**Kick-off: 3.5-inch SAS hard drive in a hot-swap carrier**

Server makers want disks that a technician can change from the cold aisle while the machine runs. We will supply drive and carrier as one unit, 1,000,000 a year.

**Storage**
- 3 TB, with an average rotational delay under 5 ms. Suppliers promise 330 GB a side on the standard 95 x 25 x 1.27 mm disk.
- Parked heads survive a twisting shock of 15,000 rad/s² for 1 ms.

**Fit**
- Drive to SFF-8301: 101.6 mm wide, at most 147 long and 26.1 high, with its 6-32 mounting holes. Plug to SFF-8482, placed to SFF-8323.
- The bay's walls stand 54.1 mm either side of the middle; its roof is 26.8 mm above the drive's underside.
- At the right, top and bottom, two lugs 4.6 mm long reach in to 52.3 mm from the middle. Their rear faces lie 176.5 mm ahead of the plug end, and the wall is open behind them. The bay's mouth is level with their front faces.
- Two backplane lamps, 52.8 mm left of the middle and 10.6 and 14.6 mm up, must show at the front.

**Handling**
- No tools. The plug needs up to 50 N over its last 4 mm; no hand force may exceed 15 N.
- The carrier is earthed to the bay before the plug mates.
- At most 900 g complete.

**Heat and air**
- At most 15 W when running. The server draws 0.8 l/s past each drive, front to back, for at most 10 Pa; that air may warm by 15 °C.
- Use up to 3,000 m altitude.

**Cost and making**
- Works cost: 65 dollars complete.
- We are a disk-drive maker. Clean-room hours and machining time are our two bottlenecks.

## Design

**What the brief demands, in numbers**

- 3 TB at 330 GB a side needs ten sides.
- A 5 ms average delay is half a turn, so at least 6,000 rpm. A 5,400 rpm motor gives 5.6 ms; a bought 7,200 rpm motor gives 4.2 ms.
- The plug takes 50 N and the hand may give 15 N, so the carrier must multiply force at least 3.3 times.
- A fully sealed drive at 3,000 m has about 30 kPa more inside than outside. On some 0.012 m² of cover that is 360 N.

**Decisions**

1. **Five disks.** Four store 2.64 TB, which is too little. Five, with 2 mm spacers, end 22.5 mm above the underside. The clamp's screw heads reach 24.2 and the cover starts at 24.8. A sixth disk would put the screw heads at 27.5, past the 26.1 limit.

2. **An aluminium base with an airway under it.** Only 1.0 mm is left between the drive's top and the roof. At 10 Pa, a slit so high and 147 mm long passes air at 10 x 0.001² / (12 x 0.000018 x 0.147) = 0.3 m/s, about 0.03 l/s over 100 mm of width. The 2 mm gaps beside the rails can't carry the rest of the 0.8 l/s. So the base's skirt is open 88 mm wide and 4.2 mm high at both ends, and air also passes under the drive, along motor and board. The opening faces down, so the die needs no slide. In zinc, the 2 mm floor alone would add about 100 g, and the walls would take the product past 900 g.

3. **A sealed room that breathes.** A soft EPDM bead, 1.5 mm high, is squeezed to 1.1 between the deck and a 0.6 mm stainless cover. A 1 mm vent with a bought filter removes the 360 N load. A second filter pad cleans the air that the disks stir up.

4. **A rotary arm.** A linear carriage would need guides as long as its stroke inside the clean room. An arm on a bought pivot cartridge sweeps the heads from 49.7 to 20.6 mm from the spindle in 34 degrees. Six arms, 0.8 mm thick, leave 0.6 mm to each disk. The coil is 2.7 mm thick in a 4 mm gap between magnets. Stamped steel yokes, 3.5 mm thick, carry the flux.

5. **Parking off the disks, with an inertia latch.** Heads parked on the disks would strike them in a shock, so an acetal ramp lifts them off. A magnet tab holds the arm at rest. In the brief's shock, coil and heads alone (2.5 g at 18.5 mm, 0.6 g at about 40 mm) pull with about 1 N at the arm's steel pin. A magnet that strong would have to be overcome at every start. So the magnet stays weak, and a latch that the same shock turns catches the pin. A light spring opens it in normal use.

6. **Steel rails.** Between the drive's side and the lugs there is 1.5 mm. A 1.2 mm galvanised strip leaves 0.3 mm and still takes the countersunk 6-32 heads. A plastic strip that thin would have about a hundredth of the stiffness.

7. **A lever across the front.** A plain handle passes on the whole 50 N. The lever hinges at the right, beside the lugs. Its claws reach 9 mm beyond the pin and its tip is 76 mm away, so 50 N becomes 5.9 N. It opens 50 degrees; its heel then stops on the lugs, and shutting it draws the drive in. Opening it pushes the drive out again. It is zinc, because the claws are thin.

8. **A button and a sliding catch.** A 3.2 mm press moves the catch 2.0 mm sideways on a 32 degree slope. Hook and barb overlap by 1.35 mm, so 0.65 mm is left to clear. Two torsion springs swing the lever out. Button and catch share one coil spring design, which saves cost.

9. **Earth and light at the front.** A vented steel shield stands behind the PC-ABS bezel. Stainless fingers on it reach 0.3 mm above the bay's roof line, and others at the side press on the wall. Two clear pipes bring the lamps' light along the left rail. Skids on the rail stand 0.1 mm proud of them.

10. **Board underneath, chips upward.** The two hot chips lie 0.9 mm below the base, and soft pads carry their heat into it.

**Making a million a year**

- Base and arm block: die-cast aluminium, machined only on seats, end faces, bores, threads and arm slots. Milling the arm block from an extrusion would cost more and use scarce machining time.
- Air separators: die-cast, with ground ears that set their height.
- Cover, clamp, damper, yokes, rails, shield and fingers: pressed or stamped. Bends need radii, and holes stay clear of them.
- Bezel, button, catch, latch, ramp, sleeve and light pipes: moulded, with draft on the deep walls.
- Lever: die-cast zinc, with its pin holes reamed in line.
- Spacers: turned, both faces ground parallel.
- Yoke posts and hinge pin: cold-headed.
- Labels, foam and thermal pads: cut from sheet.
- Gasket: a bead dispensed on the cover and cured there. Rubber stops: cut from tube. Springs: coiled.
- Board: four layers, with all parts on one side.

**Bought**

Motor, disks, heads, pivot cartridge, coil, magnets, feedthrough, preamplifier, chips, plug, motor terminal, filters, the arm's steel pin and screws.

**Assembly**

In the clean room:
1. Bond the motor into the base; fit the feedthrough, the lower yoke with its magnet, and one post.
2. Stack disks, spacers and separators; screw down the clamp and the separators.
3. Fit the ramp, the head stack (built aside) and the latch.
4. Add the second post, rubber stops, upper magnet and filter.
5. Screw on the cover, which already carries its damper, breather filter and gasket.

Outside it:

6. Fit the motor terminal, then the board with plug and pads; add the labels.
7. Build the carrier from the bezel backward, then add springs, lever and hinge pin.
8. Fix the drive between the rails with four screws.

**Check against the brief**

| Target | Verdict |
|---|---|
| 3 TB | Met: 3.3 TB |
| Delay under 5 ms | Met: 4.2 ms |
| Twisting shock | To be tested |
| Drive outline | Met: 101.6 wide plus a 0.05 seal, 146.8 long with its label, 25.8 high |
| Holes and plug | Met: side holes 28.5 and 130.1 mm from the plug end, 6.35 up; bottom holes 41.28 and 85.73 from it, 95.25 apart; plug 20.68 right of the middle, 3.5 up |
| Bay walls and lugs | Met: 0.5 mm free at the left, 0.3 between rail and lugs |
| Lamps at the front | Pipes reach the windows; brightness to be tested |
| No tools | Met: a finger presses the button, a hand swings the lever |
| 50 N over 4 mm | The claws draw from 4.5 mm out to about 0.2 mm short of home; the claws must be reshaped to draw that last 0.2 mm too, then full mating tested |
| Hand force 15 N | Lever: met, about 6.5 N with its springs. Button: estimated at 9 to 12 N, to be tested. Push past the spring fingers: to be tested |
| Earth first | Met: the top fingers touch about 13 mm before home |
| 900 g | Met: 770 g |
| 15 W | Met: motor 6, coil 2, controller 2.5, driver 2 and preamplifier 0.6 make about 13 W running. Spin-up briefly takes more, about 2 A x 12 V = 24 W, to be tested |
| Air warms by 15 °C | Met at sea level only once the airway passes the full flow: 13 W / (0.8 l/s x 1.2 J/l K) = 13.5 °C. Missed at 3,000 m, where air is about 0.7 times as dense: 19 °C. Question to the buyer, before the airway is sized: can the server draw 13 / (15 x 1.2 x 0.7) = 1.03 l/s there, or may the air warm by 19 °C? |
| 10 Pa | Missed by the sum: above and beside the drive pass under 0.2 l/s, so 0.6 l/s must go under it. That takes about 12 x 0.000018 x 0.073 x 3 / 0.002² = 12 Pa in the 2 mm gap over the board, and 1.5 x 0.6 x 4.3² = 17 Pa beside the plug, where the board's rear end leaves some 140 mm² above and below it, before bezel and shield take their share. With no board there, 190 mm² would still take 1.5 x 0.6 x 3.2² = 9 Pa, and a higher rear wall alone gains little, as the floor ahead of it is only 4.2 mm up. To be worked out before release: new places for board, feedthrough and chips that clear the airway left of the plug, as chips and pads fix the gap at 2 mm, and a base whose floor and rear wall both rise there; then to be tested. The model has neither yet |
| 3,000 m | Vented; head flight to be tested |
| 65 dollars | Not costed: bought parts, material and works hours have yet to be added up. Served by the cast arm block, the slide-free airway and the shared spring |
| Clean-room hours and machining time | Not shown: times for steps 1 to 5 and for each machined piece to be set against our capacity at a million a year |

**Trade-offs I accept**

- The coil's torque falls by about a quarter at the ends of the swing.
- The latch lets the arm move about 1.6 degrees before it holds. The ramp therefore stays level for 3.3 degrees.
- Rails and claws suit this bay only; another server needs another carrier.

design.py (build123d, millimetres) builds the pieces and their assembly, and ends with product, the parts list, where each made piece names the folder of its shop programs. Its other words: bodies: what moves as one, the first standing still; joins: how the copies of a body hold; joints: a tree, each at 0 in the pose drawn; after: joints that move first; holds_by: the pair that keeps a setting, or hand, or load; stops: copies that meet at the end of a range; followers: pushed along until they touch; springs: their two ends; cables: drawn only; order: each copy with the way it comes from, and how far; show: about six seconds of the product at work; part_of: the larger machine; yearly: how many are made in a year; spec: the ratings, loads, sizes and flows of such a product; turn: leaves its place by turning; aside: pushed off its place meanwhile; tools: tool points with their payload. Part 1 of 2:

FILE: design.py
"""3.5-inch SAS hard drive in a hot-swap carrier. The drive's outline runs from y = 0 to its plug end at y = LENGTH."""
from math import copysign, cos, radians, sin, tan

from build123d import *


CUT, KEEP = Mode.SUBTRACT, Mode.INTERSECT
UP = (Align.CENTER, Align.CENTER, Align.MIN)
DOWN = (Align.CENTER, Align.CENTER, Align.MAX)


def polar(centre, r, angle):
    return centre[0] + r * cos(radians(angle)), centre[1] + r * sin(radians(angle))


def rect(x0, x1, y0, y1, r=0):
    return [(x0, y0, r), (x1, y0, r), (x1, y1, r), (x0, y1, r)]


def turned(corners, centre, angle):
    """Corners that are given along and across a direction from the centre."""
    return [(*polar(polar(centre, x, angle), y, angle + 90), *r) for x, y, *r in corners]


def both_sides(half):
    """Corners from one side of the first axis, closed by their mirror image."""
    return half + [(x, -y, *r) for x, y, *r in reversed(half)]


# ---- Drive outline and mounting holes: SFF-8301, threads 6-32 UNC
WIDTH, LENGTH = 101.6, 147
FRONT = 0.3  # 147 long and 26.1 high are maxima: front and top stay 0.3 inside, for paint, adhesive and scatter
UNC, M2, M2_5 = (3.5, 0.794, 2.7), (2, 0.4, 1.6), (2.5, 0.45, 2.05)  # diameter, pitch, tap drill
SIDE_HOLE_Z, SIDE_HOLES_Y = 6.35, (LENGTH - 28.5 - 101.6, LENGTH - 28.5)
BOTTOM_HOLES = [(s * 95.25 / 2, LENGTH - 41.28 - y) for s in (-1, 1) for y in (0, 44.45)]
SIDE_DEPTH, BOTTOM_DEPTH = 4.8, 3.6

# ---- Disk stack
SPINDLE = (0, 50.8)
DISKS, DISK_D, DISK_BORE, DISK_T = 5, 95, 25, 1.27
SPACER_D, SPACER_BORE, SPACER_T = 31, 25.1, 2
DISK_PITCH = DISK_T + SPACER_T
DISK_Z = [8.15 + k * DISK_PITCH for k in range(DISKS)]
STACK_TOP = DISK_Z[-1] + DISK_T
MOTOR_BORE, MOTOR_FLANGE, MOTOR_Z, MOTOR_SEAT = 26, 30, 1.5, 6.4
CLAMP_T, CLAMP_BORE, CLAMP_CIRCLE, CLAMP_SCREWS = 1.2, 11.1, 8.5, 6
CLAMP_HOLES, CLAMP_HOLE = [polar((0, 0), CLAMP_CIRCLE, 180 * k / CLAMP_SCREWS) for k in range(2 * CLAMP_SCREWS)], 2.2  # every second one is for balancing
CLAMP_RING, CLAMP_DISH = (SPACER_D + DISK_BORE) / 4, 0.2  # it bears on one ring, over the middle of the spacers
CLAMP_BEND, CLAMP_RISE, CLAMP_FALL = 4 * CLAMP_T, 14.5, 8.5  # the radius that hard strip bears, and the slopes before and behind the crest
CLAMP_Z = STACK_TOP - CLAMP_DISH
HUB_LAND = CLAMP_Z - 0.2  # the clamp is a spring: 850 N seat it on the hub's land, and at 0.15 N m a screw it presses with 1200
HUB_TOP = HUB_LAND - 0.3
SEPARATOR_T, SEPARATOR_R, SEPARATOR_ARC, SEPARATOR_SEAT = 1, (34, 47.6), (212, 428), 8.2
SEPARATOR_EARS = [polar((0, 0), 50.6, a) for a in (62, 220, 320)]
SEPARATOR_Z = DISK_Z[0] + DISK_T + (SPACER_T - SEPARATOR_T) / 2 - SEPARATOR_SEAT  # the plate's height over its feet

# ---- Actuator
PIVOT, PIVOT_D, PIVOT_SEAT, PIVOT_TOP = (15, 106), 11.1, 8.5, 24.1
SPIGOT_D, FLANGE_BORE, FLANGE_DEPTH = 6.5, 12.6, 1  # the spigot places the pivot in the base; the flange sets the heads' height
PARK, SWING = 200, 34  # the parked arm's direction, and its swing to the inner stop
ARM_T, ARM_TIP, HUB_R, HUB_FLAT = 0.8, 40, 8.8, 7.3
ARM_Z = [DISK_Z[0] - (SPACER_T + ARM_T) / 2 + k * DISK_PITCH for k in range(DISKS + 1)]
ARM_HEIGHT = DISKS * DISK_PITCH + ARM_T
SWAGE_X, SWAGE_D, SLIDER_X, TAB_X, PLATE_T, SLIDER_T = 37.5, 2, 50, 56.5, 0.15, 0.3
ARM_WINDOW = both_sides([(33, 1.1, 0.8), (8.5, 4.4, 2)])
FORK_R, FORK_ANGLE = 30, 32
FORK = [(ARM_TIP, 2.2, 1), (5, HUB_FLAT), (-5, HUB_FLAT), (*polar((0, 0), 12, 180 - FORK_ANGLE), 3)]
FORK_HEAD = [(27.5, 15, 0.4), (29.9, 15, 0.4), (30.2, 25, 8), (30, 33.6, 0.8), (26.5, FORK_ANGLE, 2)]  # radius and angle: the heel, and room for the bias pin
ARM = [*FORK, (*polar((0, 0), FORK_R, 180 - FORK_ANGLE), 0.4), (-25.4, 12.13, 0.5), (-10.45, 3.9, 2), (-10.45, -3.9, 2), (-26.55, -12.76, 3),
       *[(*polar((0, 0), r, 180 + a), corner) for r, a, corner in FORK_HEAD], *both_sides(FORK)[len(FORK):]]
BIAS_R, BIAS_ANGLE, BIAS_D, BIAS_HOLE, BIAS_L = 28.4, 30.3, 1, 1.05, 4  # a steel pin under the fork: the magnets' tab pulls it home, and the latch catches it
BIAS_AT = polar((0, 0), BIAS_R, 180 + BIAS_ANGLE)
COIL = both_sides([(-10.5, 3.9, 2), (-26.5, 12.7, 3)])  # a leg over each pole; the torque falls by a quarter at the ends of the swing
COIL_EYE = both_sides([(-13.3, 2.1, 0.8), (-23.6, 7.8, 1)])
SEAT = 7.7  # one milled level carries yoke, ramp and feedthrough
YOKE_T, YOKE_R, YOKE_HALF = 3.5, (10, 29.5), 71  # 1.9 T between the poles
MAGNET_T, MAGNET_R, MAGNET_HALF = 2, (13.5, 26), 42
POST_D, POST_L, POST_R, STOP_D = 4.5, 8, 24, 7
POST_AF, POST_HEX, POST_PILOT, POST_STUD, POST_TAP = 5.5, 1.6, (YOKE_T - 0.1, 2.8), YOKE_T + 3, 5.2
POST_ANGLE = SWING / 2 + FORK_ANGLE + 8.4
YOKE_AXIS = PARK - 180 + SWING / 2
POSTS = [polar(PIVOT, POST_R, YOKE_AXIS + s * POST_ANGLE) for s in (-1, 1)]
COIL_T = 2.7
COIL_Z = SEAT + YOKE_T + (POST_L - COIL_T) / 2
FORK_Z = COIL_Z - ARM_Z[0]
RAMP_AT, RAMP_HOLE, RAMP_SPINE, RAMP_FOOT = polar(PIVOT, TAB_X, PARK), (3.8, -5.6), 0.6, 2
RAMP_PEGS, RAMP_PEG, DOWEL_DEPTH = [(2.3, -1.4), (2.3, -10.2)], (1.55, 1.5), 2
RAMP_SLOPE = (3.3, 4.6, 0.55)  # start, end, and half the finger's thickness there
RAMP_SCREW, *RAMP_DOWELS = turned([RAMP_HOLE, *RAMP_PEGS], RAMP_AT, PARK)
LATCH_AT, LATCH_Z, LATCH_HUB, LATCH_T, LATCH_H, LATCH_SWING = (43.9, 124.8), 9.8, 2.3, 1.4, 5, (-4, 11)
LATCH_HORN, LATCH_TAIL = [(1, 6.1, 0.3), (2.4, 5.8, 0.3)], [(2.9, -8.3, 0.3), (1.2, -8.3, 0.3)]
LATCH_LEG = [(-4.8, -3.5, 0.4), (-5.3, -2.2, 0.4)]
LATCH = [(-1.6, 1.6, 0.8), (-6, 4, 3), (-11.35, 5.75, 0.2), (-12.15, 2.4, 0.2), (-14.3, 6.3, 0.8), (-11, 8.1, 2), (0.4, 3.9, 0.5),  # hook
         *LATCH_HORN, (2.5, 0), *LATCH_TAIL, (0.3, -2.4, 0.8), *LATCH_LEG, (-2, -0.7, 0.8)]
LATCH_WIND = {"wire": 0.2, "r": 2.55, "pitch": 0.22, "start": 10, "angle": 7 * 360 + 65, "legs": (4.4, 6.2)}
FEED_AT, FEED_WINDOW, FEED_PLATE, FEED_SCREW_X, FEED_T = (-24, 119), (8, 14), (24, 19), 9, 1
FEED_SCREWS = [(FEED_AT[0] + s * FEED_SCREW_X, FEED_AT[1]) for s in (-1, 1)]
FILTER_AT, FILTER = (40.3, 87.5), (10, 2, 17)

# ---- Circuit board
BOARD_Z, BOARD_T = 1, 1.2
BOARD_TOP = BOARD_Z + BOARD_T
BOARD = rect(-42.5, 42.5, 68, 141, 1.5)
BOARD_SCREWS = [(-36, 72), (36, 72), (-38, 107), (-38, 131)]
PLUG_X, PLUG_Z, PLUG_W, PLUG_BACK = 20.68, 3.5, 42.7, 139.5  # SFF-8482 plug, placed to SFF-8323
TONGUE_W, TONGUE_T, KEY_X, KEY_W, KEY_H = 33.39, 1.23, -5.08, 4.71, 2.4  # SFF-8482
PLUG_EAR_X, PLUG_EAR_Y = 19, 135.5
PLUG_SCREWS = [(PLUG_X + s * PLUG_EAR_X, PLUG_EAR_Y) for s in (-1, 1)]
CONTROLLER_AT, DRIVER_AT, CHIP_H = (0, 115), (0, 81), 1.1
PAD, PAD_T, FOAM_T = 9, 1.2, 3  # squeezed to 0.9 and to 2
FOAMS = [(s * 28, 84) for s in (-1, 1)]  # near the screws, so that they don't bow the board off the driver's pad
MOTOR_PADS, TERMINAL = [(x, 70.5) for x in (-3, 0, 3)], (9, 3)

# ---- Base
DRAFT, CORE_DRAFT, FINE_DRAFT, BLEND = 1, 1.5, 0.6, 0.5
UNDER, FLOOR, DECK, CORNER_Z, BOSS_Z, BOSS_R = 4.2, 6.2, 22.3, 23, 2.4, 2.8
WELL_R, ROOM_X, SKIRT = 48.4, 47.6, 2.6
AIRWAY = 88  # the skirt is open so wide at both ends: air from the carrier's vents runs under the drive, past motor and board
ROOMS = [  # beside the disk well: the actuator's room and two corner bays
    [(y, x, *r) for x, y, *r in both_sides([(72, 39), (83.5, 40.5, 3), (86.5, ROOM_X, 3), (131.5, ROOM_X, 3), (136.6, 42, 3)])],
    rect(-ROOM_X, -30, 14, 46, 3),
    [(5, 3.2, 1), (24, 3.2, 6), (ROOM_X, 16, 5), (ROOM_X, 46, 1), (5, 46, 1)]]
CORES = [  # pockets from below that keep the walls even
    rect(-48, -35.5, 2.8, 11.6, 1.5), [(-29.5, 2.8, 1), (-17, 2.8, 1), (-29.5, 10, 1)],
    [(43.3, 2.8, 1), (48, 2.8, 1), (48, 13, 1), (43.3, 10.5, 1)],
    rect(-30, 30, 139.2, 144.2, 1.5),
    *[[(s * 36, 139.2, 1), (s * 43, 139.2, 1), (s * 48, 134.5, 1), (s * 48, 144.2, 1), (s * 36, 144.2, 1)] for s in (-1, 1)]]
COVER_SCREWS = [(-32.5, 6.5), (40.5, 4.3), (-46.9, 78), (46.9, 78), (-33, 142.3), (33, 142.3)]
SEPARATOR_SCREWS = [(SPINDLE[0] + x, SPINDLE[1] + y) for x, y in SEPARATOR_EARS]
SEAT_SCREWS = [RAMP_SCREW, *FEED_SCREWS]
CORNER_PADS = [[(s * 50, y, 1.8), (s * 44.6, y, 0.8), (s * 50, y + way * 5.4, 0.8)] for s in (-1, 1) for y, way in ((0.8, 1), (LENGTH - 0.8, -1))]
TAP_DEPTH, COVER_TAP_DEPTH = 3.7, 6.2

# ---- Cover
COVER_T, RIM_Z, FIELD_Z, FIELD_SLOPE = 0.6, 23.4, 24.8, 42  # heights of the underside
COVER = [(y, x, *r) for x, y, *r in both_sides([(0.7, 42.7, 2), (8.2, 50, 2), (139.5, 50, 2), (146.3, 42.5, 2)])]
FIELD = [(-47, 4, 46), (24, 4, 8), (47, 16.5, 6), (47, 61, 36), (36.5, 82, 6), (47, 89.5, 6), (47, 129.5, 6), (39.5, 136.6, 6),
         (-39.5, 136.6, 6), (-47, 129.5, 6), (-47, 89.5, 6), (-36.5, 82, 6), (-47, 61, 36)]
POCKET_R, POCKET_WAYS = 4.5, (-90, -90, 180, 0, 90, 90)
COVER_HOLE, PIVOT_HOLE, VENT, VENT_D = 2.8, 2.3, (-31.5, 120), 1
DAMPER_T, DAMPER_INSET, LABEL_T, SEAL_T = 0.3, 4, 0.1, 0.05
GASKET_W, GASKET_T = 1, 1.5  # 30 Shore A, squeezed to 1.1: its 0.5 N a mm lift the cover by under 0.1
LABEL = [(-24.5, 27, 8), (-8, 13, 10), (33.8, 13, 8), (33.8, 109, 6), (22, 120, 6), (-24.5, 120, 6)]
END_LABEL, END_LABEL_AT = (28, 9), (24, 11.2)
PORT, PORT_D, SEAL_D = (48, 11.3), 11.6, 11

# ---- Carrier, drawn about the middle of the bezel's back. Rails and claws follow no standard: each server has its own bay.
# This one has its wall at x = 54.1 and, above and below the side fingers, lugs 4.6 long that reach in to x = 52.3
HALF = 12.2
CARRIER = Vector(0, -18.5, HALF)
FACE, FACE_HALF, BAND, BACK, SPLIT = -23.5, 7.4, -16.1, -16.7, -13.8  # face, bezel's band, lever's back, bezel's parting
WALL, BODY_X, BODY_HALF, NOSE_X = 1.6, (-49.3, 41.3), 11.3, -53.5
TIP_X, KNEE_X, TOP_X, LEAD_IN = -29.5, -26, -23, 1.4  # the lever's left end
TIP_CORNERS = [[(TIP_X - 2, s * FACE_HALF), (KNEE_X, s * FACE_HALF), (TOP_X, s * HALF), (TIP_X - 2, s * HALF)] for s in (-1, 1)]
HINGE, PIN_D, PIN_L, KNURL_L, OPENING = (46.7, -11.5), 2.5, 24, 1.6, 50
EAR_T, EAR_R, KNUCKLE_Z = 1.8, 3.7, (8.2, 10.2)
VENT_X, VENTS, VENT_PITCH, VENT_W, VENT_HALF, PANEL = -22.6, 4, 13, 10.6, 7.7, -20.2
WINDOWS = [[(x, -VENT_HALF, 1.5), (x + VENT_W, -VENT_HALF, 0.5), (x + VENT_W, VENT_HALF, 1.5), (x, VENT_HALF, 0.5 if k else 2.5)]
           for k in range(VENTS) for x in [VENT_X + k * VENT_PITCH]]
PANEL_BACK, DUCT_X, DUCT_HALF = -18.8, (-23.5, 27.9), 8.6  # the bezel's ducts reach up to the lever's thin panel
RIB_X, RIB_Z = (-12, 36), (DUCT_HALF + 0.4, 10.3)  # two ribs stiffen the lever behind its vents
NOTCH = both_sides([(FACE, 5.7), (BACK, 9.6)])
NOTCH_SLOTS = [rect(-19.4, -17.6, z - 1, z + 1, 0.3) for z in (0, 3.4)]
NOTCH_X, NOTCH_DEPTH, CLAW_Y = 49.8, 1.6, -10.2
HOOK_X, HOOK_Y, HOOK_HALF, TIP_BACK = -28, -11, 3, -21.1
BARB_Y = HOOK_Y - 0.35  # the shut lever's hook passes the barb by more than the catch's play
BUTTON_X, BUTTON, BUTTON_BACK, BUTTON_TRAVEL, NOSE_IN = -39.7, 11.2, -17.4, 3.2, -20.6
WEDGE_AT, WEDGE = (-38.2, -9.5), tan(radians(32))  # the slope that the button's blade and the catch share
CATCH_X, CATCH_TRAVEL = -30, BUTTON_TRAVEL * WEDGE + 0.4  # the button stops first, so that its blade is never wedged
CHAMBER_X = (BODY_X[0] + WALL, -25.3)
SPRING_Y, SPRING_Z = -5.5, 7.65  # the catch's spring lies in line with the wedge, the button's two above and below it
SPRING_D, SPRING_WIRE, SPRING_L, SPRING_FREE = 3.6, 0.3, 8, 12.5
LEVER_WIND, WINDS_Z = {"wire": 0.6, "r": 3.7, "pitch": 0.65, "start": 283, "angle": 3 * 360 + 237, "legs": (5.75, 4.75)}, (-7.8, 2.1)
SLEEVE_D, COLLAR_D, COLLAR_Z = 6.2, 7.8, (-5.1, 1.7)
LEFT_SCREWS, RIGHT_SCREWS = ([(x, -z), (x, z)] for x, z in ((-27.4, 7.3), (31.2, 5)))  # clear of the air ducts
FRAME_SCREWS = LEFT_SCREWS + RIGHT_SCREWS
FRAME_HOLE, PILOT = 2.4, 1.8
RAIL_T, RAIL_R, RAIL_H = 1.2, 1, 20
RAILS = {1: [(-20, 0), (113, 0), (115.5, 3, 1), (122, 0.5), (150, 0.5, 1), (150, 9, 1), (143, 12, 1), (135, 13, 1), (117, RAIL_H, 2), (-20, RAIL_H)],
         -1: [(-20, 0), (144, 0, 2), (150, 3, 1), (150, RAIL_H - 3, 1), (144, RAIL_H, 2), (-20, RAIL_H)]}  # the left one carries the light pipes
RAIL_HOLES = [(y - ahead, SIDE_HOLE_Z) for y in SIDE_HOLES_Y for ahead in (0, 14.7)]  # the second pair suits a drive with an adapter
SINK_D, SINK_HOLE = 5.6, 3.9
SMALL_HOLES, SMALL_SINK, SMALL_HOLE = [(9.5, 5.5), (41, 3.6), (56, 3.6), (127, 4)], 4, 2.4
RAIL_SINKS = {1: [(RAIL_HOLES, SINK_D, SINK_HOLE), (SMALL_HOLES, SMALL_SINK, SMALL_HOLE)], -1: [(RAIL_HOLES, SINK_D, SINK_HOLE)]}
TAIL_SLOTS, TAIL_SLOT = [(145, 3), (145, 7)], (6, 1.4)
SKIDS, SKID = [(y, 4.6) for y in (35, 80, 136)], {"l": 12, "w": 2, "r": 0.8, "h": 1.6}  # they stand just over the light pipes
SHIELD_T, SHIELD_X, GRILLE, GRILLE_ROWS = 0.8, 49.3, 5, (-6.2, 0, 6.2)
SHIELD_BACK = RAIL_T + SHIELD_T
SHIELD = [(-SHIELD_X, 3), (-SHIELD_X, -9.8, 0.5), (-38.7, -9.8, 0.5), (-38.7, -13.4, 0.8), (-10.3, -13.4, 0.8), (-10.3, -9.8, 0.5), (11.7, -9.8, 0.5),
          (11.7, -13.4, 0.8), (38.8, -13.4, 0.8), (38.8, -7.7, 0.5), (45, -2.4, 0.5), (50.8, -2.4, 0.5), (50.8, 3)]
STRIP_T, FINGER_X, FINGERS, FINGER_PITCH, SLIT, TUCKED = 0.15, -52, 11, 8, 0.6, (2, 4, 8, 10)
LAMPS_Z, PIPE_X, PIPE_W, PIPE_H, LENS = (-2, 2), -50.8, 1.5, 2, (2.4, 2.8)
PIPE_RISE = 0.4  # over its lens, to clear the drive screws
PIPES_Z = [z + PIPE_RISE for z in LAMPS_Z]
PEGS_Y, PEG_D, PEG_HOLE, PEG_HEAD = (-8, 43, 94, 145), 1.5, 1.6, 2.2
PEGS = [(y, HALF + z) for y in PEGS_Y for z in PIPES_Z]

# Middle lines of the bent pieces, with the radius at each corner
RAIL_X = WIDTH / 2 + RAIL_T / 2
RAIL_LINES = {s: [(s * RAIL_X, 150 - CARRIER.Y), (s * RAIL_X, RAIL_T / 2, RAIL_R + RAIL_T / 2), (end, RAIL_T / 2)] for s, end in ((1, 27.8), (-1, -23.8))}
SHIELD_LINE = both_sides([(-13.4, HALF - SHIELD_T / 2), (RAIL_T + SHIELD_T / 2, HALF - SHIELD_T / 2, 1.5 * SHIELD_T)])
FINGER_LINE = [(SHIELD_BACK + STRIP_T / 2, 2.2), (SHIELD_BACK + STRIP_T / 2, 12.9, 1), (-2.2, 15.2, 4), (-11.9, 11.85)]
COMB_LINE = [(28.2, -STRIP_T / 2), (52.3, -STRIP_T / 2, 1), (55.1, -6, 2), (52.5, -10.6)]
COMB_Z, COMB_FINGERS = (-6.4, 8.6), 5


def level(z):
    return Plane.XY.offset(z)


def front(y):
    """Sketched in x and z; extrudes toward the aisle."""
    return Plane.XZ.offset(-y)


def side(x):
    """Sketched in y and z; extrudes to the right."""
    return Plane.YZ.offset(x)


def outline(corners, plane=Plane.XY):
    """A face through corners (x, y) or (x, y, radius)."""
    with BuildSketch(plane) as sketch:
        with BuildLine():
            FilletPolyline(*[c[:2] for c in corners], radius=[(*c, 0)[2] for c in corners], close=True)
        make_face()
    return sketch.sketch.face()


def pull(sketch, plane, amount, draft=0, mode=Mode.ADD, blend=0):
    """Extrudes along the plane's normal; with draft the shape narrows away from the plane, and blend rounds its far end."""
    way = plane.z_dir * amount
    solids = [Solid.extrude(face, way) for face in sketch.faces()]
    if draft:
        solids = [s.draft(s.faces().sort_by(Axis((0, 0, 0), way))[1:-1], Plane(plane.origin, z_dir=way), draft) for s in solids]
    if blend:
        solids = [s.fillet(blend, s.faces().sort_by(Axis((0, 0, 0), way))[-1].edges()) for s in solids]
    add(solids, mode=mode)


def prism(corners, plane, amount, draft=0, mode=Mode.ADD, blend=0):
    pull(outline(corners, plane), plane, amount, draft, mode, blend)


def bosses(points, r, plane, amount, draft=0, mode=Mode.ADD, blend=0):
    with BuildSketch(plane) as sketch:
        with Locations(*points):
            Circle(r)
    pull(sketch.sketch, plane, amount, draft, mode, blend)


def holes(points, d, plane, depth):
    bosses(points, d / 2, plane, depth, mode=CUT)


def tapped(points, thread, plane, depth):
    """Blind threads, drilled a pitch and a half deeper than the tap goes."""
    d, pitch, drill = thread
    holes(points, d, plane, depth)
    holes(points, drill, plane, depth + copysign(1.5 * pitch + 0.05, depth))

def strip(line, t, plane, amount):
    """Sheet of thickness t, bent along its middle line."""
    with BuildSketch(plane) as sketch:
        with BuildLine():
            FilletPolyline(*[c[:2] for c in line], radius=[c[2] for c in line[1:-1]])
        trace(line_width=t)
    extrude(sketch.sketch, amount, dir=plane.z_dir)


def fin(plan, z0, z1, root):
    """A flat shape that stands back from y = root, and thins toward its end for draft."""
    with BuildPart() as part:
        prism(plan, level(min(z0, z1)), abs(z1 - z0))
        prism(rect(-60, 60, z0, z1), front(root), -17, FINE_DRAFT, KEEP)
    add(part.part)


def sector(radii, start, end, corner):
    with BuildSketch() as sketch:
        with BuildLine():
            inner, outer = (CenterArc((0, 0), r, start, end - start) for r in radii)
            Line(inner @ 0, outer @ 0)
            Line(inner @ 1, outer @ 1)
        make_face()
        fillet(sketch.vertices(), corner)
    return sketch.sketch


def ring(d, bore, height):
    with BuildPart() as part:
        Cylinder(d / 2, height, align=UP)
        Hole(bore / 2)
    return part.part

# ---------------------------------------------------------------- Drive housing

def base_casting(stock=0):
    """The base as it leaves the die, with stock on the faces that are machined."""
    edge, seat = WIDTH / 2, SEAT + stock
    with BuildPart() as base:
        for height in (DECK - FLOOR, -FLOOR):
            prism(rect(-edge, edge, FRONT, LENGTH, 2.5), level(FLOOR), height, DRAFT)
        for pad in CORNER_PADS:
            prism(pad, level(DECK), CORNER_Z + stock - DECK, 10)
        for room in ROOMS:
            prism(room, level(DECK), FLOOR - DECK, CORE_DRAFT, CUT, BLEND)
        # A bypass where the shroud ends: an island scoops the disks' wind into it, and the filter closes it from wall to wall
        (x, y), (w, t, _), height = FILTER_AT, FILTER, DECK - 0.5 - FLOOR
        for x0, x1 in ((x - w / 2 - 3.3, x - w / 2 + 1.8), (x + w / 2 - 1.8, 49.5)):
            prism(rect(x0, x1, y - 3, y + 3, 0.9), level(FLOOR), height, CORE_DRAFT)
        prism(rect(x - w / 2, x + w / 2, y - t / 2 + 0.05, y + t / 2 - 0.05), level(FLOOR), height, -CORE_DRAFT, CUT)
        bosses([SPINDLE], WELL_R, level(DECK), FLOOR - DECK, CORE_DRAFT, CUT, BLEND)
        # Underside: the board's recess, the airway through it, the plug's notch and the cores
        prism(rect(SKIRT - edge, edge - SKIRT, SKIRT, LENGTH - SKIRT, 1.5), level(0), UNDER, CORE_DRAFT, CUT)
        prism(rect(-AIRWAY / 2, AIRWAY / 2, -3, LENGTH + 3), level(0), UNDER, CORE_DRAFT, CUT, BLEND)
        prism(rect(PLUG_X - PLUG_W / 2 - 0.5, PLUG_X + PLUG_W / 2 + 0.5, PLUG_BACK - 0.6, LENGTH + 3, 0.8), level(0), FLOOR, CORE_DRAFT, CUT)
        for core in CORES:
            prism(core, level(UNDER), DECK - SKIRT - UNDER, CORE_DRAFT, CUT, BLEND)
        bosses([(s * 45.6, 79) for s in (-1, 1)], 2.4, level(UNDER), 9.2, CORE_DRAFT, CUT, BLEND)
        prism([(27.5, 3, 1), (45, 3, 1), (45, 11, 1), (37.5, 8.2, 3)], level(UNDER), 8, CORE_DRAFT, CUT, BLEND)
        bosses([(35.6, 4.9)], 2.2, level(UNDER), 14.5, CORE_DRAFT, CUT, BLEND)
        # Bosses for the mounting threads
        for s in (-1, 1):
            for y in SIDE_HOLES_Y:
                for height in (3.5, -FLOOR):
                    prism(rect(s * 42.9, s * 49.5, y - 3.3, y + 3.3, 1), level(FLOOR), height, 2)
        for x, y in BOTTOM_HOLES:
            prism(rect(x - 2.9, x + 2.9, y - 3.2, y + 3.2, 2), level(UNDER), -UNDER, 2)
        # Seats inside, and the bosses under them
        for points, r, z in (([SPINDLE], MOTOR_FLANGE / 2 + 1, MOTOR_SEAT), ([PIVOT], 4.6, PIVOT_SEAT), (SEPARATOR_SCREWS, 3, SEPARATOR_SEAT),
                             ([*POSTS, polar(PIVOT, POST_R, YOKE_AXIS)], 3, SEAT), ([RAMP_SCREW], BOSS_R, SEAT)):
            bosses(points, r, level(FLOOR), z + stock - FLOOR, 5)
        prism(turned(rect(RAMP_SPINE - 0.2, 4.2, -12, 0.4, 1.5), RAMP_AT, PARK), level(FLOOR), seat - FLOOR, 5)
        (x, y), (w, h) = FEED_AT, FEED_PLATE
        prism(rect(x - w / 2, x + w / 2, y - h / 2, y + h / 2, 3), level(FLOOR), seat - FLOOR, 5)
        bosses(BOARD_SCREWS, BOSS_R, level(FLOOR), 1.2, 5)
        bosses(PLUG_SCREWS, BOSS_R, level(FLOOR), 3.4, 5)
        bosses([PIVOT, *POSTS, *SEAT_SCREWS, *SEPARATOR_SCREWS], BOSS_R, level(UNDER), BOSS_Z - UNDER, 5)
        bosses(BOARD_SCREWS, BOSS_R, level(UNDER), BOARD_TOP - UNDER, 5)
        bosses([SPINDLE], MOTOR_BORE / 2 + 3, level(UNDER), MOTOR_Z - UNDER, 5)
        for end in (MOTOR_Z, MOTOR_SEAT + stock):
            bosses([SPINDLE], MOTOR_BORE / 2 - stock - 0.2, level(FLOOR), end - FLOOR, -2, CUT)
        w, h = FEED_WINDOW
        for start in (UNDER, seat):
            prism(rect(x - w / 2 - 0.3, x + w / 2 + 0.3, y - h / 2 - 0.3, y + h / 2 + 0.3, 1.5), level(start), FLOOR - start, 2, CUT)
        x, y = LATCH_AT
        prism(rect(x - BOSS_R, 49.5, y - BOSS_R, y + BOSS_R, 2), level(FLOOR), LATCH_Z - FLOOR, 2)
    return base.part


def make_base():
    with BuildPart() as base:
        add(base_casting())
        holes([SPINDLE], MOTOR_BORE, level(0), MOTOR_SEAT)
        holes([PIVOT], SPIGOT_D, level(PIVOT_SEAT), SEAT - PIVOT_SEAT)
        holes(RAMP_DOWELS, M2[2], level(SEAT), -DOWEL_DEPTH)
        tapped(COVER_SCREWS, M2_5, level(DECK), -COVER_TAP_DEPTH)
        tapped([PIVOT, *POSTS], M2_5, level(SEAT), -TAP_DEPTH)
        tapped(SEAT_SCREWS, M2, level(SEAT), -TAP_DEPTH)
        tapped(SEPARATOR_SCREWS, M2, level(SEPARATOR_SEAT), -TAP_DEPTH)
        tapped([LATCH_AT], M2, level(LATCH_Z), -TAP_DEPTH)
        tapped(BOARD_SCREWS, M2, level(BOARD_TOP), TAP_DEPTH)
        tapped(PLUG_SCREWS, M2, level(UNDER), TAP_DEPTH)
        tapped(BOTTOM_HOLES, UNC, level(0), BOTTOM_DEPTH)
        for s in (-1, 1):
            tapped([(y, SIDE_HOLE_Z) for y in SIDE_HOLES_Y], UNC, side(s * WIDTH / 2), -s * SIDE_DEPTH)
    return base.part


def cover_form(lift=0):
    """All that lies under the cover's underside, or with lift under its top."""
    rim, field = RIM_Z + lift, FIELD_Z + lift
    with BuildPart() as form:
        prism(rect(-70, 70, -20, LENGTH + 20), level(10), rim - 10)
        with BuildSketch(level(rim), mode=Mode.PRIVATE) as foot:
            add(outline(FIELD))
            offset(amount=(lift - COVER_T) * tan(radians(FIELD_SLOPE / 2)) - 0.1)
        pull(foot.sketch, level(rim), field - rim, 90 - FIELD_SLOPE)
        fillet(form.faces().sort_by(Axis.Z)[-1].edges(), 2.4 + lift)
        fillet(form.faces().filter_by(Plane.XY).sort_by(Axis.Z)[1].inner_wires()[0].edges(), 1.8 - lift)
        for at, way in zip(COVER_SCREWS, POCKET_WAYS):
            with BuildSketch(level(rim), mode=Mode.PRIVATE) as pocket:
                SlotCenterPoint(polar(at, 5, way), at, 2 * POCKET_R - lift / 2)
            pull(pocket.sketch, level(rim), DECK - RIM_Z, 52, CUT)
        bosses([PIVOT], 4.8 - lift / 4, level(field), PIVOT_TOP - FIELD_Z, 62, CUT)
    return form.part


def make_cover():
    with BuildPart() as cover:
        prism(COVER, level(DECK), 5)
        add(cover_form(COVER_T), mode=KEEP)
        add(cover_form(), mode=CUT)
        for points, d in ((COVER_SCREWS, COVER_HOLE), ([PIVOT], PIVOT_HOLE), ([VENT], VENT_D)):
            holes(points, d, level(DECK), 5)
    return cover.part


def make_damper():
    with BuildPart() as damper:
        with BuildSketch():
            add(outline(FIELD))
            offset(amount=-DAMPER_INSET)
        extrude(amount=DAMPER_T)
        holes([PIVOT], 10, level(0), DAMPER_T)
        holes([VENT], 3, level(0), DAMPER_T)
    return damper.part


def make_gasket():
    """A bead that follows the edge of the sealed room."""
    with BuildSketch() as room:
        with Locations(SPINDLE):
            Circle(WELL_R)
        add([outline(corners) for corners in ROOMS])
    with BuildPart() as gasket:
        with BuildSketch():
            add(room.sketch)
            offset(amount=0.25 + GASKET_W)
            offset(room.sketch, amount=0.25, mode=CUT)
        extrude(amount=-GASKET_T)
        fillet(gasket.faces().sort_by(Axis.Z)[0].edges(), 0.4)
    return gasket.part


def make_top_label():
    with BuildPart() as label:
        prism(LABEL, Plane.XY, LABEL_T)
    return label.part


def make_end_label():
    with BuildPart() as label:
        with BuildSketch():
            RectangleRounded(*END_LABEL, 1.5)
        extrude(amount=LABEL_T)
    return label.part


def make_side_seal():
    with BuildPart() as seal:
        Cylinder(SEAL_D / 2, SEAL_T, align=UP)
    return seal.part


def make_breather():
    with BuildPart() as breather:
        Cylinder(6, 3, align=DOWN)
    return breather.part


def make_filter():
    with BuildPart() as pad:
        Box(*FILTER, align=UP)
    return pad.part


# ---------------------------------------------------------------- Disk stack

def make_motor_stator():
    with BuildPart() as stator:
        bosses([(0, 0)], MOTOR_BORE / 2 - 0.02, level(MOTOR_Z), MOTOR_SEAT - MOTOR_Z)
        bosses([(0, 0)], MOTOR_FLANGE / 2, level(MOTOR_SEAT), 0.5)
        bosses([(0, 0)], 6, level(FLOOR), 12)
    return stator.part


def make_motor_hub():
    with BuildPart() as hub:
        bosses([(0, 0)], SPACER_D / 2, level(DISK_Z[0]), -1)
        bosses([(0, 0)], DISK_BORE / 2 - 0.02, level(DISK_Z[0]), HUB_TOP - DISK_Z[0])
        bosses([(0, 0)], CLAMP_BORE / 2 + 1.2, level(HUB_TOP), HUB_LAND - HUB_TOP)
        bosses([(0, 0)], CLAMP_BORE / 2 - 0.05, level(HUB_LAND), CLAMP_T)
        holes([(0, 0)], 12.06, level(FLOOR), 12.03)
        with Locations((0, 0, HUB_TOP)), PolarLocations(CLAMP_CIRCLE, CLAMP_SCREWS):
            Hole(1, 4.5)
    return hub.part


def make_platter():
    return ring(DISK_D, DISK_BORE, DISK_T)


def make_disk_spacer():
    return ring(SPACER_D, SPACER_BORE, SPACER_T)


def clamp_form(lift=0):
    """All that lies under the clamp's underside, or with lift under its top: a flat middle, a crest over the disk's edge, and the ring."""
    with BuildPart() as form:
        with BuildSketch(Plane.XZ):
            with BuildLine():
                flat = Line((0, lift), (CLAMP_RING - 2 * CLAMP_BEND * (sin(radians(CLAMP_RISE)) + sin(radians(CLAMP_FALL))), lift))
                for turn in (CLAMP_RISE, -CLAMP_RISE - CLAMP_FALL, CLAMP_FALL + 20):
                    flat = JernArc(flat @ 1, flat % 1, CLAMP_BEND, turn)
                Polyline(flat @ 1, (22, (flat @ 1).Y), (22, -5), (0, -5), (0, lift))
            make_face()
        revolve(axis=Axis.Z)
    return form.part


def make_disk_clamp():
    with BuildPart() as clamp:
        add(clamp_form(CLAMP_T))
        add(clamp_form(), mode=CUT)
        Cylinder(SPACER_D / 2, 10, mode=KEEP)
        Hole(CLAMP_BORE / 2)
        with Locations(*CLAMP_HOLES):
            Hole(CLAMP_HOLE / 2)
    return clamp.part


def make_separator(stock=0):
    """The plate runs between two disks. Its three ears are ground to the disks' pitch and stand on those below."""
    plate = level(SEPARATOR_Z)
    with BuildPart() as separator:
        with BuildSketch(plate):
            add(sector(SEPARATOR_R, *SEPARATOR_ARC, 2))
            for x, y in SEPARATOR_EARS:
                SlotCenterPoint((0.95 * x, 0.95 * y), (x, y), 4.8)
        extrude(amount=SEPARATOR_T)
        for end in (-stock, DISK_PITCH + stock):
            bosses(SEPARATOR_EARS, 2.4, plate, end - SEPARATOR_Z, 2)
            bosses(SEPARATOR_EARS, 1.25, plate, end - SEPARATOR_Z, -2, CUT)
    return separator.part


# ---------------------------------------------------------------- Actuator

def arm_casting(stock=0, foot=0):
    """The arm block as it leaves the die: solid from top to bottom, with stock above and a foot to hold it by."""
    parting = level(FORK_Z + COIL_T)
    with BuildSketch(parting) as plan:
        Circle(HUB_R)
        Rectangle(ARM_TIP + 1, 2 * HUB_R, align=(Align.MIN, Align.CENTER))
        add(outline(ARM), mode=KEEP)
    with BuildPart() as block:
        prism(ARM, parting, -COIL_T, DRAFT)
        for end in (ARM_HEIGHT + stock, -foot):
            pull(plan.sketch, parting, end - parting.origin.Z, DRAFT)
            prism(ARM_WINDOW, parting, end - parting.origin.Z, -CORE_DRAFT, CUT)
            bosses([(0, 0)], PIVOT_D / 2 - 0.7, parting, end - parting.origin.Z, -CORE_DRAFT, CUT)
    return block.part


def make_arm_block():
    with BuildPart() as block:
        add(arm_casting())
        with BuildSketch(*[level(ARM_T + k * DISK_PITCH) for k in range(DISKS)]):
            Rectangle(ARM_TIP + 1, 2 * HUB_R, align=(Align.MIN, Align.CENTER))
            Circle(HUB_R, mode=CUT)
        extrude(amount=DISK_PITCH - ARM_T, mode=CUT)
        for at, d in (((0, 0), PIVOT_D), ((SWAGE_X, 0), SWAGE_D), (BIAS_AT, BIAS_HOLE)):
            holes([at], d, level(0), ARM_HEIGHT)
        holes([(0, 0)], FLANGE_BORE, level(ARM_HEIGHT), -FLANGE_DEPTH)
    return block.part


def make_head():
    """Baseplate with its swage boss, load beam, slider and lift tab, as the ramp holds them off the disk."""
    with BuildPart() as head:
        prism(rect(-2.5, 2.5, -2.1, 2.1, 0.5), Plane.XY, PLATE_T)
        bosses([(0, 0)], SWAGE_D / 2 + 0.01, Plane.XY, -0.35)  # as the swaging ball leaves it
        Hole(0.75)
        prism(both_sides([(2, 2), (SLIDER_X - SWAGE_X + 1, 0.6), (TAB_X - SWAGE_X, 0.25)]), level(PLATE_T), -0.1)
        with Locations((SLIDER_X - SWAGE_X, 0, PLATE_T)):
            Box(0.85, 0.7, SLIDER_T, align=UP)  # with its gimbal
    return head.part


def make_bias_pin():
    with BuildPart() as pin:
        Cylinder(BIAS_D / 2, BIAS_L, align=DOWN)
    return pin.part


def make_pivot_shaft():
    """A key in its hexagon socket screws it into the base; the cover's screw goes into the thread below the socket."""
    with BuildPart() as shaft:
        bosses([(0, 0)], 2.75, level(PIVOT_SEAT), PIVOT_TOP - PIVOT_SEAT)
        for z in (PIVOT_SEAT, PIVOT_TOP - 0.6):
            bosses([(0, 0)], 4, level(z), 0.3)
        bosses([(0, 0)], SPIGOT_D / 2 - 0.015, level(PIVOT_SEAT), SEAT + 0.1 - PIVOT_SEAT)
        bosses([(0, 0)], M2_5[0] / 2, level(PIVOT_SEAT), SEAT - 3 - PIVOT_SEAT)
        holes([(0, 0)], M2[0], level(PIVOT_TOP), -5.5)
        with BuildSketch(level(PIVOT_TOP)):
            RegularPolygon(1.25, 6, major_radius=False)
        extrude(amount=-1.5, mode=CUT)
    return shaft.part


def make_pivot_sleeve():
    top = level(PIVOT_TOP - 0.63)
    with BuildPart() as sleeve:
        bosses([(0, 0)], PIVOT_D / 2 - 0.015, top, PIVOT_SEAT + 0.33 - top.origin.Z)
        bosses([(0, 0)], FLANGE_BORE / 2 - 0.15, top, ARM_Z[0] + ARM_HEIGHT - FLANGE_DEPTH - top.origin.Z)
        holes([(0, 0)], 5.54, level(0), PIVOT_TOP)
    return sleeve.part


def make_voice_coil():
    with BuildPart() as coil:
        prism(COIL, Plane.XY, COIL_T)
        prism(COIL_EYE, Plane.XY, COIL_T, mode=CUT)
    return coil.part


def make_preamplifier():
    with BuildPart() as preamp:
        Box(9, 0.4, 14, align=(Align.CENTER, Align.MAX, Align.CENTER))
        Box(4, 1.1, 5, align=(Align.CENTER, Align.MAX, Align.CENTER))
    return preamp.part


def make_feedthrough():
    with BuildPart() as feed:
        with BuildSketch():
            RectangleRounded(*FEED_PLATE, 3)
        extrude(amount=FEED_T)
        with BuildSketch():
            RectangleRounded(*FEED_WINDOW, 1.5)
        extrude(amount=BOARD_TOP - SEAT)
        prism(rect(-5, 5, 7.5, 8.5), level(FEED_T), 11)  # the flex cable's anchor
        holes([(s * FEED_SCREW_X, 0) for s in (-1, 1)], 2.2, Plane.XY, FEED_T)
    return feed.part


def make_yoke():
    with BuildPart() as yoke:
        extrude(sector(YOKE_R, -YOKE_HALF, YOKE_HALF, 4), YOKE_T, dir=(0, 0, 1))
        holes([polar((0, 0), POST_R, s * POST_ANGLE) for s in (-1, 1)], YOKE_T, Plane.XY, YOKE_T)
    return yoke.part


def make_magnet():
    with BuildPart() as magnet:
        extrude(sector(MAGNET_R, -MAGNET_HALF, MAGNET_HALF, 1), MAGNET_T, dir=(0, 0, 1))
        prism(turned(rect(MAGNET_R[1] - 2, BIAS_R - 0.8, -3.3, -0.3, 0.8), (0, 0), BIAS_ANGLE - SWING / 2), Plane.XY, MAGNET_T)  # pulls the bias pin
    return magnet.part

def make_yoke_post():
    """Its stud screws the lower yoke to the base. A pilot places each yoke, and the upper one is screwed onto it."""
    d, length = POST_PILOT
    with BuildPart() as post:
        with BuildSketch():
            RegularPolygon(POST_AF / 2, 6, major_radius=False)
        extrude(amount=POST_HEX)
        bosses([(0, 0)], POST_D / 2, Plane.XY, POST_L)
        bosses([(0, 0)], d / 2, level(-length), POST_L + 2 * length)
        bosses([(0, 0)], M2_5[0] / 2, Plane.XY, -POST_STUD)
        tapped([(0, 0)], M2, level(POST_L + length), -POST_TAP)
    return post.part


def make_crash_stop():
    return ring(STOP_D, POST_D, POST_L - POST_HEX - 0.5)

def make_ramp():
    """One finger in line with each disk; the lift tabs ride up its tapered end. Two pegs place it, and the screw only holds it down."""
    t, (start, end, half), (d, length) = DISK_PITCH - ARM_T - 2 * PLATE_T, RAMP_SLOPE, RAMP_PEG
    with BuildPart() as ramp:
        prism(rect(RAMP_SPINE, 2.4, -2.2, end), Plane.XY, (DISKS - 1) * DISK_PITCH + t)
        for k in range(DISKS):
            finger = both_sides([(-2.2, half), (-0.9, t / 2), (start, t / 2), (end, half)])
            prism([(y, z + t / 2 + k * DISK_PITCH) for y, z in finger], side(RAMP_SPINE), -1.4)
        prism([(RAMP_SPINE, -12), (4, -11.8, 1), (6.8, -8, 2), (6.8, -3.8, 2), (2.4, 1), (RAMP_SPINE, 1)], Plane.XY, RAMP_FOOT)
        bosses(RAMP_PEGS, d / 2, Plane.XY, -length)
        holes([RAMP_HOLE], 2.2, Plane.XY, RAMP_FOOT)
    return ramp.part


def make_latch():
    """Inertia latch. The parking fork's heel pushes its leg, and turns its hook in before the bias pin. As the coil moves the arm off, a light
    spring swings the hook clear; a shock turns arm and latch the same way, so the hook stays in, and its face cannot be cammed out.
    Tail and horn stop on the base's wall and are raised to balance it; the peg takes the spring's leg."""
    with BuildPart() as latch:
        prism(LATCH, level(LATCH_HUB), LATCH_T)
        for corners, height in (([(0.6, 4, 0.3), *LATCH_HORN, (2.55, 2.5, 0.3)], 7), ([(2.6, -2.5, 0.3), *LATCH_TAIL, (0.5, -3.2, 0.3)], 7),
                                ([(-2.3, -2.9, 0.3), *LATCH_LEG, (-2.9, -1.2, 0.3)], 2)):
            prism(corners, level(LATCH_HUB + LATCH_T), height, DRAFT)
        Cylinder(2.1, LATCH_H, align=UP)
        bosses([(0, 0)], 2.4, level(LATCH_HUB), LATCH_T)
        bosses([(-4.4, 4.6)], 0.7, level(LATCH_HUB), -LATCH_HUB)
        Hole(1.35)
    return latch.part


def spring_path(r, pitch, start, angle, legs, **_):
    """A torsion spring's wire, from its lower tip to its upper one."""
    coil = Edge.make_helix(pitch, pitch * angle / 360, r).rotate(Axis.Z, start)
    return Wire([Edge.make_line(coil @ 0 - (coil % 0) * legs[0], coil @ 0), coil, Edge.make_line(coil @ 1, coil @ 1 + (coil % 1) * legs[1])])


def make_torsion_spring(wind):
    path = spring_path(**wind)
    with BuildPart() as spring:
        for edge in path.edges():
            with BuildSketch(Plane(edge @ 0, z_dir=edge % 0)):
                Circle(wind["wire"] / 2)
            sweep(path=edge, is_frenet=True)
    return spring.part


# ---------------------------------------------------------------- Electronics

def make_board():
    with BuildPart() as board:
        prism(BOARD, Plane.XY, BOARD_T)
        holes(BOARD_SCREWS + PLUG_SCREWS, 2.2, Plane.XY, BOARD_T)
    return board.part


def make_sas_plug():
    """SFF-8482: a flat tongue with one key under it, between data and power; the second port lies on its top. The backplane's
    guide posts enter the slots at its ends. Two ears are screwed between board and base, and take the forces of mating."""
    half, deep, board = PLUG_W / 2, 5.5, BOARD_TOP - PLUG_Z
    with BuildPart() as plug:
        prism(rect(-half, half, -2.6, 2.6), front(0), LENGTH - PLUG_BACK)
        prism(rect(-18.6, 18.6, -3, 2.1), front(0), deep, mode=CUT)
        prism(rect(-20.55, 20.55, -1.2, 1.2), front(0), deep, mode=CUT)
        prism(rect(-21.1, 21.1, -1.75, 1.75), front(0), 1.2, 25, CUT)
        prism(rect(-half, half, -3, board), front(-deep), 2, mode=CUT)
        for x, w, h in ((0, TONGUE_W, TONGUE_T), (KEY_X, KEY_W, KEY_H)):
            section = rect(x - w / 2, x + w / 2, TONGUE_T / 2 - h, TONGUE_T / 2)
            prism(section, front(-0.8), deep - 0.8)
            prism(section, front(-0.8), -0.5, 30)
        for x in (-PLUG_EAR_X, PLUG_EAR_X):
            prism(rect(x - 2.3, x + 2.3, PLUG_EAR_Y - LENGTH - 2.3, -deep - 0.5, 1.2), level(board), UNDER - BOARD_TOP)
            holes([(x, PLUG_EAR_Y - LENGTH)], 2.2, level(board), UNDER - BOARD_TOP)
    return plug.part


def make_motor_terminal():
    """Ends the motor's leads under the base; its three spring contacts press on the board."""
    with BuildPart() as terminal:
        Box(*TERMINAL, UNDER - BOARD_TOP, align=UP)
    return terminal.part


def make_chip(size):
    with BuildPart() as chip:
        Box(size, size, CHIP_H, align=UP)
    return chip.part


def make_thermal_pad():
    with BuildPart() as pad:
        prism(rect(-PAD / 2, PAD / 2, -PAD / 2, PAD / 2, 1), Plane.XY, PAD_T)
    return pad.part


def make_foam():
    with BuildPart() as foam:
        prism(rect(-5, 5, -8, 8, 2), Plane.XY, FOAM_T)
    return foam.part


# ---------------------------------------------------------------- Carrier

def make_rail(s):
    """s is 1 for the right rail and -1 for the left."""
    outside = side(s * (WIDTH / 2 + RAIL_T))
    at = lambda points: [(y - CARRIER.Y, z - HALF, *r) for y, z, *r in points]
    with BuildPart() as rail:
        strip(RAIL_LINES[s], RAIL_T, level(-HALF), RAIL_H)
        prism(at(RAILS[s]), side(-60), 120, mode=KEEP)
        prism(rect(-SHIELD_X - 0.4, SHIELD_X + 0.4, -HALF - 1, 2 - HALF, 0.6), front(0), -RAIL_T, mode=CUT)  # clears the shield's bend
        if s < 0:  # a taller flange for the upper screw and spring
            prism(rect(CHAMBER_X[0], RAIL_LINES[s][-1][0], 0, HALF - 2, 0.6), front(0), -RAIL_T)
        holes(FRAME_SCREWS, FRAME_HOLE, front(0), -RAIL_T)
        for points, sink, d in RAIL_SINKS[s]:
            holes(at(points), d, outside, -s * RAIL_T)
            bosses(at(points), sink / 2, outside, -s * (sink - d) / 2, 45, CUT)
        if s > 0:
            with BuildSketch(outside):
                with Locations(*at(TAIL_SLOTS)):
                    SlotOverall(*TAIL_SLOT)
            extrude(amount=-RAIL_T, mode=CUT)
            holes(at([PORT]), PORT_D, outside, -RAIL_T)
        else:
            holes(at(PEGS), PEG_HOLE, outside, RAIL_T)
            bosses(at(PEGS), PEG_HEAD / 2, side(-WIDTH / 2), (PEG_HOLE - PEG_HEAD) / 2, 45, CUT)
            l, w, r, h = SKID.values()
            for plane, mode in ((outside, Mode.ADD), (side(-WIDTH / 2), CUT)):
                with BuildSketch(plane, mode=Mode.PRIVATE) as skids:
                    with Locations(*at(SKIDS)):
                        RectangleRounded(l + 2 * h, w + 2 * h, r + h)
                pull(skids.sketch, plane, -h, 45, mode)
    return rail.part


def make_shield():
    with BuildPart() as shield:
        strip(SHIELD_LINE, SHIELD_T, side(-55), 110)
        prism(SHIELD, level(-HALF), 2 * HALF, mode=KEEP)
        prism(rect(SHIELD_X, 55, -HALF - 2, RAIL_H - HALF + 0.4, 0.5), front(3), 10, mode=CUT)  # clears the right rail
        for k in TUCKED:  # slots for the tucked fingers
            x = FINGER_X + k * FINGER_PITCH
            prism(rect(x, x + FINGER_PITCH, -12.3, -10.1, 0.4), level(HALF), -SHIELD_T, mode=CUT)
        with BuildSketch(front(RAIL_T)):  # two columns of vents behind each duct
            with Locations(*[(VENT_X + VENT_W / 2 + k * VENT_PITCH, z) for k in range(VENTS) for z in GRILLE_ROWS]), GridLocations(GRILLE + 1.2, 0, 2, 1):
                RectangleRounded(GRILLE, GRILLE, 0.6)
        extrude(amount=-SHIELD_T, mode=CUT)
        holes(FRAME_SCREWS, FRAME_HOLE, front(RAIL_T), -SHIELD_T)
    return shield.part


def make_top_fingers():
    left, right, screws = FINGER_X, FINGER_X + FINGERS * FINGER_PITCH, FRAME_SCREWS[1::2]
    with BuildPart() as fingers:
        strip(FINGER_LINE, STRIP_T, side(left), right - left)
        ends = [left - 1, *[x + s * 2.8 for x, _ in screws for s in (-1, 1)], right + 1]
        for x0, x1 in zip(ends[::2], ends[1::2]):  # two lugs reach down to the frame screws
            prism(rect(x0, x1, 0, 8.9, 0.5), front(3), 2, mode=CUT)
        holes(screws, FRAME_HOLE, front(3), 2)
        for k in range(FINGERS):
            x = left + k * FINGER_PITCH
            if k not in TUCKED:
                prism(rect(x - SLIT / 2, x + FINGER_PITCH + SLIT / 2, -13, -10.65), level(10), 6, mode=CUT)
            if k:
                prism(rect(x - SLIT / 2, x + SLIT / 2, -13, -8.8), level(10), 6, mode=CUT)
                prism(rect(x - SLIT / 2, x + SLIT / 2, -4.6, 1), level(10), 6, mode=CUT)
    return fingers.part


def make_side_fingers():
    low, high = COMB_Z
    with BuildPart() as comb:
        strip(COMB_LINE, STRIP_T, level(-high), 2 * high)
        prism(rect(36, 60, -high - 1, low, 0.5), front(1), 13, mode=CUT)
        holes(FRAME_SCREWS, FRAME_HOLE, front(0), STRIP_T)
        for k in range(1, COMB_FINGERS):
            z = low + k * (high - low) / COMB_FINGERS
            for y0, y1 in ((-12, -8.9), (-7, -2)):
                prism(rect(y0, y1, z - SLIT / 2, z + SLIT / 2), side(51), 6, mode=CUT)
    return comb.part


def face_profile(shoulder):
    """The chamfered front of bezel and lever, seen from the side."""
    return both_sides([(FACE, FACE_HALF, 1), (shoulder, HALF, 1), (0, HALF)])
